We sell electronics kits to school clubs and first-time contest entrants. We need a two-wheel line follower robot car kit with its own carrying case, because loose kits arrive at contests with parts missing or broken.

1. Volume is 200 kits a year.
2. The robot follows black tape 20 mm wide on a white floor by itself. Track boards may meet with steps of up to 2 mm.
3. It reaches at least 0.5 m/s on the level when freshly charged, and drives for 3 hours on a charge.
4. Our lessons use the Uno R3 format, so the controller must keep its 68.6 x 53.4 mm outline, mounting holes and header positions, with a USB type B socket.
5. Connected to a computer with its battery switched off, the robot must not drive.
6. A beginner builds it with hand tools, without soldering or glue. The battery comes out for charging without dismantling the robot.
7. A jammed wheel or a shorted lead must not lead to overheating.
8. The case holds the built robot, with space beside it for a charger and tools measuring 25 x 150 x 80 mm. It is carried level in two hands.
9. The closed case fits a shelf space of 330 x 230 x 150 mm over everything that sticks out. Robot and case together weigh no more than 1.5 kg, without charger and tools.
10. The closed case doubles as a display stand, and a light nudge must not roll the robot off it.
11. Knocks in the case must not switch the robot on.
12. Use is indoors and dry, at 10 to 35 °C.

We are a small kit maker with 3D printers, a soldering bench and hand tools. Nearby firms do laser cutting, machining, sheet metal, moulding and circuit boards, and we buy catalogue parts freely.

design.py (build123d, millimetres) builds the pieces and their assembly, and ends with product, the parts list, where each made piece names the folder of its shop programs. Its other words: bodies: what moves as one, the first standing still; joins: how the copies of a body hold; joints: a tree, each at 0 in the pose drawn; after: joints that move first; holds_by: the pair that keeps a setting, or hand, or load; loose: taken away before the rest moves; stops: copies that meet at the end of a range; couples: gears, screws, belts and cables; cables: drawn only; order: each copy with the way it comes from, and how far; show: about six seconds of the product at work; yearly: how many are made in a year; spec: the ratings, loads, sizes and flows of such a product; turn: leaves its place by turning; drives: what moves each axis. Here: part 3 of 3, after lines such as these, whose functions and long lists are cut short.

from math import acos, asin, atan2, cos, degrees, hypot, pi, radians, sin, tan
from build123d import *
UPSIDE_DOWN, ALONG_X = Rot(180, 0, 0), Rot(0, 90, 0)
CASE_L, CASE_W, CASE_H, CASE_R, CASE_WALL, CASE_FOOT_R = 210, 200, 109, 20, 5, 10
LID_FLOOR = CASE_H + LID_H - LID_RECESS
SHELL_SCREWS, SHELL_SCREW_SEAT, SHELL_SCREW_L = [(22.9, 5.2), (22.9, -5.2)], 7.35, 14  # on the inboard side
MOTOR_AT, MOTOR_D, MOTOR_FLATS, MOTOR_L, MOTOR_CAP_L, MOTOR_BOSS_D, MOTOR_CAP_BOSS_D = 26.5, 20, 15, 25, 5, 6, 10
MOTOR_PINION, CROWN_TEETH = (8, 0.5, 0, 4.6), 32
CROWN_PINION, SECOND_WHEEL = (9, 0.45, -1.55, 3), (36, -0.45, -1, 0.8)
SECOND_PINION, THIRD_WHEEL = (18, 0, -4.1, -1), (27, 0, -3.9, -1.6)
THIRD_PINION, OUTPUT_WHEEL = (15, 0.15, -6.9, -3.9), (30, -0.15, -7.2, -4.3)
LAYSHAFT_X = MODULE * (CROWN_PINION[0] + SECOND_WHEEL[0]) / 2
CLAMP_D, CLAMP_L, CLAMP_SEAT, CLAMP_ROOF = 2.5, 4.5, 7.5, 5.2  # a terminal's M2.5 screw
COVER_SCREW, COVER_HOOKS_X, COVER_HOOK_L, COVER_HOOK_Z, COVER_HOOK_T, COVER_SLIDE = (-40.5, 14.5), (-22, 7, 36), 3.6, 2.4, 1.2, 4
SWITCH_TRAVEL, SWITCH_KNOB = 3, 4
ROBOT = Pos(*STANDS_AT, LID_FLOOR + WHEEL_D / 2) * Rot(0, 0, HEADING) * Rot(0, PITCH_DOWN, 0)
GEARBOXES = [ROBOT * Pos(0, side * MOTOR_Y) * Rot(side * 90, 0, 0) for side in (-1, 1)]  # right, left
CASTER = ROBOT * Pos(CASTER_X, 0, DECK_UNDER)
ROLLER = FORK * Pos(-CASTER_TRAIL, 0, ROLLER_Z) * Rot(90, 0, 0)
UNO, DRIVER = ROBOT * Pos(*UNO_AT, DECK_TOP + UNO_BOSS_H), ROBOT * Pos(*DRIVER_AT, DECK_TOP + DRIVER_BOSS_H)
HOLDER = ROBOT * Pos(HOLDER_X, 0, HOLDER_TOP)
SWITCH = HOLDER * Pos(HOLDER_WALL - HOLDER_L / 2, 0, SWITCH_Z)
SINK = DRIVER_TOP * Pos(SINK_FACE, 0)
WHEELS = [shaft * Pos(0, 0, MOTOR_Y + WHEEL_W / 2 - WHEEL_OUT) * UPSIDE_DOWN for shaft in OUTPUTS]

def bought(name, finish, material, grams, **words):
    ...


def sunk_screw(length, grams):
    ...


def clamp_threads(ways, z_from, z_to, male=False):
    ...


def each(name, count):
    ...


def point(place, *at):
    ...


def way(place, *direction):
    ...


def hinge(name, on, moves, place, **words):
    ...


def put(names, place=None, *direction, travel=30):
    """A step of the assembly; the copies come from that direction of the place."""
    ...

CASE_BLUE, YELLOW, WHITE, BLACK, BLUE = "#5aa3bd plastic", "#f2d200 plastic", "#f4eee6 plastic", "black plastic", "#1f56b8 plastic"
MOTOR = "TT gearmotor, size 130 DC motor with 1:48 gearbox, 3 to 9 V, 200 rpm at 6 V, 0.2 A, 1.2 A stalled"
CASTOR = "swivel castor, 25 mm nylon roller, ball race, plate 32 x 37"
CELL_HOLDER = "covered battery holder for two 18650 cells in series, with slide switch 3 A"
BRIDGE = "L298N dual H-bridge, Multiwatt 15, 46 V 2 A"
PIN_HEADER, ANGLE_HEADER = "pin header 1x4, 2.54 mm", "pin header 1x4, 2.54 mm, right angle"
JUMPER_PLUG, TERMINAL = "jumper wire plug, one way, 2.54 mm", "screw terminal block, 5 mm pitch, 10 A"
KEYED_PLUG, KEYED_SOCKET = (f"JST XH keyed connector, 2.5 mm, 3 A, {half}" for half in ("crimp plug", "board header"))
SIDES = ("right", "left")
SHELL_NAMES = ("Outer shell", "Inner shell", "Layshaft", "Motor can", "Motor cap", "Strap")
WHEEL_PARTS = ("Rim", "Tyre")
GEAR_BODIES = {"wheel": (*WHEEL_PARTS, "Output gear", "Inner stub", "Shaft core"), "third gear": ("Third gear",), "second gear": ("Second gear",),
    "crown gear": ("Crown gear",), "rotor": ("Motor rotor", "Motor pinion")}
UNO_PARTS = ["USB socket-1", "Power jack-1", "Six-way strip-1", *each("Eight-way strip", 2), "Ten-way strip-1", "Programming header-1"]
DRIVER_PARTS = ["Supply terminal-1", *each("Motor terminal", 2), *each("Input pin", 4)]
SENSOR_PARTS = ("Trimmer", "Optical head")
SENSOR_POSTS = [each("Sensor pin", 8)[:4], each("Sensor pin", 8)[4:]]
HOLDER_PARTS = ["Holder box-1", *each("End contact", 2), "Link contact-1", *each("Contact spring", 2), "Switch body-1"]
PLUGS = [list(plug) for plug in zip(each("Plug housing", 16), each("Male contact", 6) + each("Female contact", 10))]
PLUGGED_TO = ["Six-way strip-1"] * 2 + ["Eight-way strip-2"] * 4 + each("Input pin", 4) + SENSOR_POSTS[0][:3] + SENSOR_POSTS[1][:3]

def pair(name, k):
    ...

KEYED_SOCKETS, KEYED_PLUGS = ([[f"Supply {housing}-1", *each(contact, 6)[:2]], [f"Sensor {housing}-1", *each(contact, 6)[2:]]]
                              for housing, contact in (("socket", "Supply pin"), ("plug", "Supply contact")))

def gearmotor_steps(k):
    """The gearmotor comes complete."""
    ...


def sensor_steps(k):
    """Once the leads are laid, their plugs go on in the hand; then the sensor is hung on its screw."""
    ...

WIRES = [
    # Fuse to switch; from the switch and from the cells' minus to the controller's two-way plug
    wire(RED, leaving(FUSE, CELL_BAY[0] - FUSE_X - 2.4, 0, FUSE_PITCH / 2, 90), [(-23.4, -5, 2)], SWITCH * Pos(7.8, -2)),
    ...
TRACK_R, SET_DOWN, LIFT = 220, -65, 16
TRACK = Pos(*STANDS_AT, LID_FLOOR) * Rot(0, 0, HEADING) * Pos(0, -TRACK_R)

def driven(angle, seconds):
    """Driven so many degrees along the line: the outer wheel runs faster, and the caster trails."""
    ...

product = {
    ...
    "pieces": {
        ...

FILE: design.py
        "Shell screw": bought(MOTOR, "zinc steel", "cold-heading steel C10C", 0.4,
                              threads=[{"male": True, "d": 2, "pitch": -0.8, "from": [0, 0, 0], "to": [0, 0, -SHELL_SCREW_L]}]),
        "Motor pinion": bought(MOTOR, "white plastic", "PA6", 0.06),
        "Crown gear": bought(MOTOR, "white plastic", "acetal (POM)", 0.6),
        "Second gear": bought(MOTOR, "white plastic", "PA6", 0.7),
        "Third gear": bought(MOTOR, "white plastic", "acetal (POM)", 0.6),
        "Output gear": bought(MOTOR, "white plastic", "PA6", 0.7),
        "Inner stub": bought(MOTOR, "white plastic", "PA6", 0.3),
        "Layshaft": bought(MOTOR, "steel", "hardened shaft steel", 0.4),
        "Shaft core": bought(MOTOR, "steel", "hardened shaft steel", 0.84),
        "Strap": bought(MOTOR, "#c9ccc6 plastic", "PP", 0.5, flexible=True),
        "Motor can": bought(MOTOR, "zinc steel", "steel DC01", 5.5),
        "Motor magnet": bought(MOTOR, "dark grey paint", "ferrite", 2),
        "Motor cap": bought(MOTOR, BLACK, "PA6", 1.2),
        "Motor tag": bought(MOTOR, "brass", "brass C260", 0.03),
        "Motor rotor": bought(MOTOR, "copper", "mild steel S235", 6.5),
        "Caster plate": bought(CASTOR, "zinc steel", "steel DC01", 11),
        "Caster fork": bought(CASTOR, "zinc steel", "steel DC01", 9.5),
        "Caster balls": bought(CASTOR, "steel", "bearing steel 100Cr6", 1.8),
        "Caster axle": bought(CASTOR, "zinc steel", "cold-heading steel C10C", 2),
        "Caster roller": bought(CASTOR, "#cfd3d0 plastic", "PA6", 6),
        "Holder box": bought(CELL_HOLDER, BLACK, "ABS", 11),
        "Holder cover": bought("cover of the battery holder", BLACK, "ABS", 5.5),
        "End contact": bought(CELL_HOLDER, "steel", "spring steel", 0.5),
        "Link contact": bought(CELL_HOLDER, "steel", "spring steel", 1.3),
        "Contact spring": bought(CELL_HOLDER, "steel", "spring steel", 0.3),
        "Switch body": bought(CELL_HOLDER, "steel", "steel DC01", 0.8),
        "Switch slider": bought(CELL_HOLDER, BLACK, "acetal (POM)", 0.1),
        "Cell": bought("protected lithium-ion cell 18650, button top, 3.7 V 2200 mAh, 18.4 x 69", "#3a6fd0 plastic", "steel DC01", 46),
        "Fuse": bought("resettable PTC fuse, radial, 30 V, holds 1.35 A, trips at 2.7 A", "#d8a820 plastic", "HDPE", 0.3),
        "Supply socket": bought(KEYED_SOCKET, WHITE, "PA6", 0.2),
        "Sensor socket": bought(KEYED_SOCKET, WHITE, "PA6", 0.3),
        "Supply pin": bought(KEYED_SOCKET, "steel", "brass C260", 0.04),
        "Supply plug": bought(KEYED_PLUG, WHITE, "PA6", 0.15),
        "Sensor plug": bought(KEYED_PLUG, WHITE, "PA6", 0.3),
        "Supply contact": bought(KEYED_PLUG, "steel", "phosphor bronze", 0.08),
        "USB socket": bought("USB type B receptacle, right angle", "steel", "steel DC01", 3.4),
        "Power jack": bought("barrel jack 5.5 x 2.1, board mount", BLACK, "PBT-GF30", 1.4),
        "Six-way strip": bought("socket header 1x6, 2.54 mm, 3 A", BLACK, "PBT-GF30", 0.5),
        "Eight-way strip": bought("socket header 1x8, 2.54 mm, 3 A", BLACK, "PBT-GF30", 0.7),
        "Ten-way strip": bought("socket header 1x10, 2.54 mm, 3 A", BLACK, "PBT-GF30", 0.9),
        "Programming header": bought("pin header 2x3, 2.54 mm", BLACK, "PBT-GF30", 0.4),
        "Bridge chip": bought(BRIDGE, BLACK, "bakelite", 1.3),
        "Bridge tab": bought(BRIDGE, "steel", "copper", 4.5),
        "Supply terminal": bought(TERMINAL, BLUE, "PA6", 1.8, threads=clamp_threads(3, CLAMP_SEAT, CLAMP_ROOF)),
        "Motor terminal": bought(TERMINAL, BLUE, "PA6", 1.2, threads=clamp_threads(2, CLAMP_SEAT, CLAMP_ROOF)),
        "Terminal screw": bought(TERMINAL, "steel", "brass C360", 0.3, threads=clamp_threads(1, 0, -CLAMP_L, male=True)),
        "Input header": bought(PIN_HEADER, BLACK, "PBT-GF30", 0.08),
        "Input pin": bought(PIN_HEADER, "brass", "brass C260", 0.04),
        "Sensor header": bought(ANGLE_HEADER, BLACK, "PBT-GF30", 0.08),
        "Sensor pin": bought(ANGLE_HEADER, "brass", "brass C260", 0.05),
        "Trimmer": bought("trimmer 3362P, 10 k", BLUE, "PBT-GF30", 0.4),
        "Optical head": bought("TCRT5000 reflective optical sensor, 950 nm", BLACK, "PC", 0.4),
        "Plug housing": bought(JUMPER_PLUG, BLACK, "PA6", 0.05),
        "Male contact": bought(JUMPER_PLUG, "brass", "phosphor bronze", 0.1),
        "Female contact": bought(JUMPER_PLUG, "brass", "phosphor bronze", 0.1),
        "Sensor screw": sunk_screw(12, 0.7),
        "Caster screw": {"bought": "ISO7045 M3x10"},
        **{name: {"bought": "ISO10511 M3"} for name in ("Caster nut", "Sensor nut")},
        # The screws into the inserts and the heat sink have a locking patch, which these names can't say
        "Motor bolt": {"bought": "ISO7045 M3x25"},
        "Mount screw": sunk_screw(8, 0.5),
        "Cover screw": {"bought": "ISO7045 M2.5x5"},
        "Tab screw": {"bought": "ISO7045 M3x6"},
        "Sink screw": {"bought": "ISO7045 M2.5x5"},
        "Controller screw": {"bought": "ISO7045 M2.5x8"},
        "Driver screw": {"bought": "ISO7045 M3x8"},
        "Guard screw": {"bought": "ISO7045 M3x10"},
        "Holder screw": sunk_screw(12, 0.7),
        **{name: {"bought": "INSERT M3x4"} for name in ("Insert", "Mount insert", "Motor insert")},
        "Small insert": {"bought": "INSERT M2.5x4"},
    },
    "bodies": {
        "case": ["Case-1"],
        "lid": ["Lid-1"],
        "chassis": [
            "Deck-1", "Right mount-1", "Left mount-1", "Caster plate-1", "Controller board-1", *UNO_PARTS,
            "Driver board-1", "Heat sink-1", "Bridge chip-1", "Bridge tab-1", "Tab screw-1", "Sink screw-1", "Input header-1", *DRIVER_PARTS,
            "Driver screw-1", "Sink guard-1", "Guard screw-1",
            "Cradle-1", *HOLDER_PARTS, "Holder cover-1", "Cover screw-1", "Fuse-1",
            *[copy for name in (*SHELL_NAMES, *SENSOR_PARTS, "Sensor header", "Sensor board", "Sensor spacer", "Sensor screw", "Sensor nut", "Caster screw",
                "Caster nut", "Holder screw", "Cell") for copy in each(name, 2)],
            *[copy for name in ("Motor magnet", "Motor tag", "Shell screw", "Motor bolt", "Motor insert", "Mount screw", "Mount insert",
                "Controller screw", "Insert") for copy in each(name, 4)],
            *each("Small insert", 5), *each("Terminal screw", 7), *each("Sensor pin", 8),
            *[copy for unit in PLUGS + KEYED_SOCKETS + KEYED_PLUGS for copy in unit]],
        **{f"{side} {body}": [f"{name}-{k}" for name in names] for k, side in enumerate(SIDES, 1) for body, names in GEAR_BODIES.items()},
        "fork": ["Caster fork-1", "Caster axle-1", "Caster balls-1"],
        "roller": ["Caster roller-1"],
        "slider": ["Switch slider-1"],
    },
    "joins": [
        *[[f"{a}-{k}", f"{b}-{k}", how] for k in (1, 2) for a, b, how in (
            ("Rim", "Output gear", "press"), *[(part, "Sensor board", "solder") for part in SENSOR_PARTS])],
        *[[part, "Controller board-1", "solder"] for part in UNO_PARTS + each("Supply pin", 6)],
        *[[part, "Driver board-1", "solder"] for part in ("Bridge chip-1", *DRIVER_PARTS)],
        *[[pin, f"Sensor board-{k}", "solder"] for k, pins in enumerate(SENSOR_POSTS, 1) for pin in pins],
        ["Fuse-1", "End contact-1", "solder"],
        *[[insert, "Deck-1", "press"] for insert in each("Insert", 4) + each("Small insert", 4)],
        *[[insert, mount, "press"] for k, mount in enumerate(("Right mount-1", "Left mount-1"), 1) for insert in pair("Mount insert", k) + pair("Motor insert", k)],
        ["Small insert-5", "Holder box-1", "press"],
        *[[contact, mate, "press"] for (_, contact), mate in zip(PLUGS, PLUGGED_TO)],
        *[[pin, contact, "press"] for pin, contact in zip(each("Supply pin", 6), each("Supply contact", 6))],
    ],
    "joints": [
        {"name": "lid", "type": "slide", "on": "case", "moves": "lid", "at": [0, 0, CASE_H], "axis": [0, 0, 1], "range": [0, 30], "loose": True},
        {"name": "run", "type": "turn-slide", "on": "lid", "moves": "chassis", "at": point(TRACK, 0, 0, 0), "axis": [0, 0, 1],
         "range": {"slide": [-LID_FLOOR, LIFT], "turn": [-150, 0]}, "loose": True, "after": {"run.slide": LIFT, "run.turn": SET_DOWN}},
        *[joint for side, box in zip(SIDES, GEARBOXES) for joint in (
            *[hinge(f"{side} {body}", "chassis", f"{side} {body}", box * Pos(x, 0))
              for body, x in (("wheel", 0), ("third gear", LAYSHAFT_X), ("second gear", 0), ("crown gear", LAYSHAFT_X))],
            hinge(f"{side} rotor", "chassis", f"{side} rotor", box * Pos(MOTOR_AT, 0) * ALONG_X))],
        hinge("swivel", "chassis", "fork", CASTER, holds_by="load"),
        hinge("roller", "fork", "roller", ROLLER),
        {"name": "switch", "type": "slide", "on": "chassis", "moves": "slider", "at": point(SWITCH, 0, 0, 0), "axis": way(SWITCH, 0, 1, 0),
         "range": [0, SWITCH_TRAVEL], "holds_by": ["Switch slider-1", "Switch body-1"]},
    ],
    "stops": [{"joint": "switch", "at": at, "between": ["Switch slider-1", "Switch body-1"]} for at in (0, SWITCH_TRAVEL)],
    "couples": [
        {"follows": f"{side} {follows}", "drive": f"{side} {drive}", "ratio": ratio, "between": [f"{a}-{k}", f"{b}-{k}"]}
        for k, side in enumerate(SIDES, 1) for follows, drive, ratio, a, b in (
            ("third gear", "wheel", -OUTPUT_WHEEL[0] / THIRD_PINION[0], "Third gear", "Output gear"),
            ("second gear", "third gear", -THIRD_WHEEL[0] / SECOND_PINION[0], "Second gear", "Third gear"),
            ("crown gear", "second gear", -SECOND_WHEEL[0] / CROWN_PINION[0], "Crown gear", "Second gear"),
            ("rotor", "crown gear", -CROWN_TEETH / MOTOR_PINION[0], "Motor pinion", "Crown gear"))],
    # At 6 V, what the bridge leaves of full cells: 9600 rpm and 4.5 mN m stalled; through 48:1 in four stages of 78%, 200 rpm and 0.08 N m
    "drives": [{"joint": f"{side} wheel", "by": [f"Motor can-{k}", f"Motor rotor-{k}"], "rated": 0.025, "peak": 0.08, "speed": 1200, "brake": False}
               for k, side in enumerate(SIDES, 1)],
    # 7.4 V rail: two protected cells in series, through the fuse and the holder's switch (the only stop), 0.6 A running and 2.5 A with both motors
    #   starting; one pair of leads goes to the driver's screw terminal, one to the controller's two-way socket and through a diode to VIN
    # Jack (7 to 12 V) and USB: the controller and the sensors only; that diode keeps both from the cells and the motors
    # 5 V rails: the controller's regulator, 0.13 A, for itself and both sensors; the driver's own, 0.04 A, for the bridge's logic
    # Right motor: OUT1 and OUT2 (2 A), switched by D2 and D3, brown pair. Left motor: OUT3 and OUT4, by D4 and D5, brown pair
    #   Each has a resettable fuse on the driver that holds 0.5 A, passes a start and trips within seconds of a stall,
    #   and a cut-out that pulls its enable pin low after 2 s above 0.4 A, until the robot is switched off
    # Right sensor: A0, left sensor: A1, orange; each has a red and a black lead from the four-way socket. No brakes, encoders or fans
    "cables": WIRES,
    "order": [
        gearmotor_steps(1), gearmotor_steps(2), sensor_steps(1), sensor_steps(2),
        {"group": "controller", "steps": [put("Controller board-1"), put(UNO_PARTS, UNO, 0, 0, 1), *[put(socket, UNO, 0, 0, -1) for socket in KEYED_SOCKETS]]},
        {"group": "bridge", "steps": [put("Heat sink-1"), put(["Bridge chip-1", "Bridge tab-1"], SINK, 1, 0, 0), put("Tab screw-1", SINK, 1, 0, 0)]},
        {"group": "driver", "steps": [put("Driver board-1"), put("@bridge", DRIVER, 0, 0, 1), put("Sink screw-1", DRIVER, 0, 0, -1),
                                      put(["Input header-1", *DRIVER_PARTS, *each("Terminal screw", 7)], DRIVER, 0, 0, 1)]},
        *[{"group": f"{side} wheel", "steps": [put([f"{name}-{k}" for name in WHEEL_PARTS])]} for k, side in enumerate(SIDES, 1)],
        *[{"group": f"{side} mount", "steps": [put(f"{side.title()} mount-1"), put(pair("Mount insert", k), ROBOT, 0, 0, 1), put(pair("Motor insert", k), box, 0, 0, 1)]}
          for k, (side, box) in enumerate(zip(SIDES, GEARBOXES), 1)],
        {"group": "holder", "steps": [put([*HOLDER_PARTS, "Switch slider-1"]), put(["Fuse-1", "Small insert-5"], HOLDER, 0, 0, -1)]},
        {"group": "robot", "steps": [
            put("Deck-1"),
            put(each("Insert", 4) + each("Small insert", 4), ROBOT, 0, 0, -1),
            put(["@right mount", "@left mount"], ROBOT, 0, 0, -1),
            put(each("Mount screw", 4), ROBOT, 0, 0, 1),
            put(["Caster plate-1", "Caster fork-1", "Caster axle-1", "Caster roller-1", "Caster balls-1"], ROBOT, 0, 0, -1),
            put(each("Caster screw", 2), ROBOT, 0, 0, 1),
            {"put": ["Caster nut-1"], "path": [way(ROBOT, 0, 0, -6.1), way(ROBOT, 0, -30, 0)]},
            put("Caster nut-2", ROBOT, 0, 0, -1),
            put(["@controller", "@driver"], ROBOT, 0, 0, 1),
            put(each("Controller screw", 4) + ["Driver screw-1"], ROBOT, 0, 0, 1),
            put("Sink guard-1", ROBOT, 0, 0, 1),
            put("Guard screw-1", ROBOT, 0, 0, 1),
            *[step for k, (side, box) in enumerate(zip(SIDES, GEARBOXES), 1) for step in (
                put(f"@{side} gearmotor", box, 0, 0, -1),
                put(pair("Motor bolt", k), box, 0, 0, -1, travel=35))],
            put("Cradle-1", ROBOT, 0, 0, -1),
            put("@holder", ROBOT, 0, 0, -1),
            put(each("Holder screw", 2), ROBOT, 0, 0, -1),
            *[put(plug, ROBOT, 0, 0, -1) for plug in KEYED_PLUGS],
            *[put(plug, ROBOT, 0, 0, 1) for plug in PLUGS[:10]],
            put(each("Sensor screw", 2), ROBOT, 0, 0, 1),
            put(each("Sensor spacer", 2), ROBOT, 0, 0, -1),
            put(["@right sensor", "@left sensor"], ROBOT, 0, 0, -1, travel=15),
            put(each("Sensor nut", 2), ROBOT, 0, 0, -1),
            *[put(f"@{side} wheel", wheel, 0, 0, 1) for side, wheel in zip(SIDES, WHEELS)],
            *[put(cell, ROBOT, 0, 0, -1) for cell in each("Cell", 2)],
            {"put": ["Holder cover-1"], "path": [way(ROBOT, -COVER_SLIDE, 0, 0), way(ROBOT, 0, 0, -30)]},
            put("Cover screw-1", ROBOT, 0, 0, -1)]},
        put("Case-1"),
        put("Lid-1", Location(), 0, 0, 1),
        put("@robot", Location(), 0, 0, 1),
    ],
    "show": [
        {"move": {"run.slide": LIFT, "switch": SWITCH_TRAVEL}, "seconds": 0.5},
        {"move": {"run.turn": SET_DOWN}, "seconds": 0.8},
        {"move": {"run.slide": -LID_FLOOR}, "seconds": 0.8},
        driven(12, 0.8),
        driven(75, 3.2),
    ],
    "spec": {"grams": 1250, "volts": 7.4, "watts": 4.6, "run_hours": 3},
}
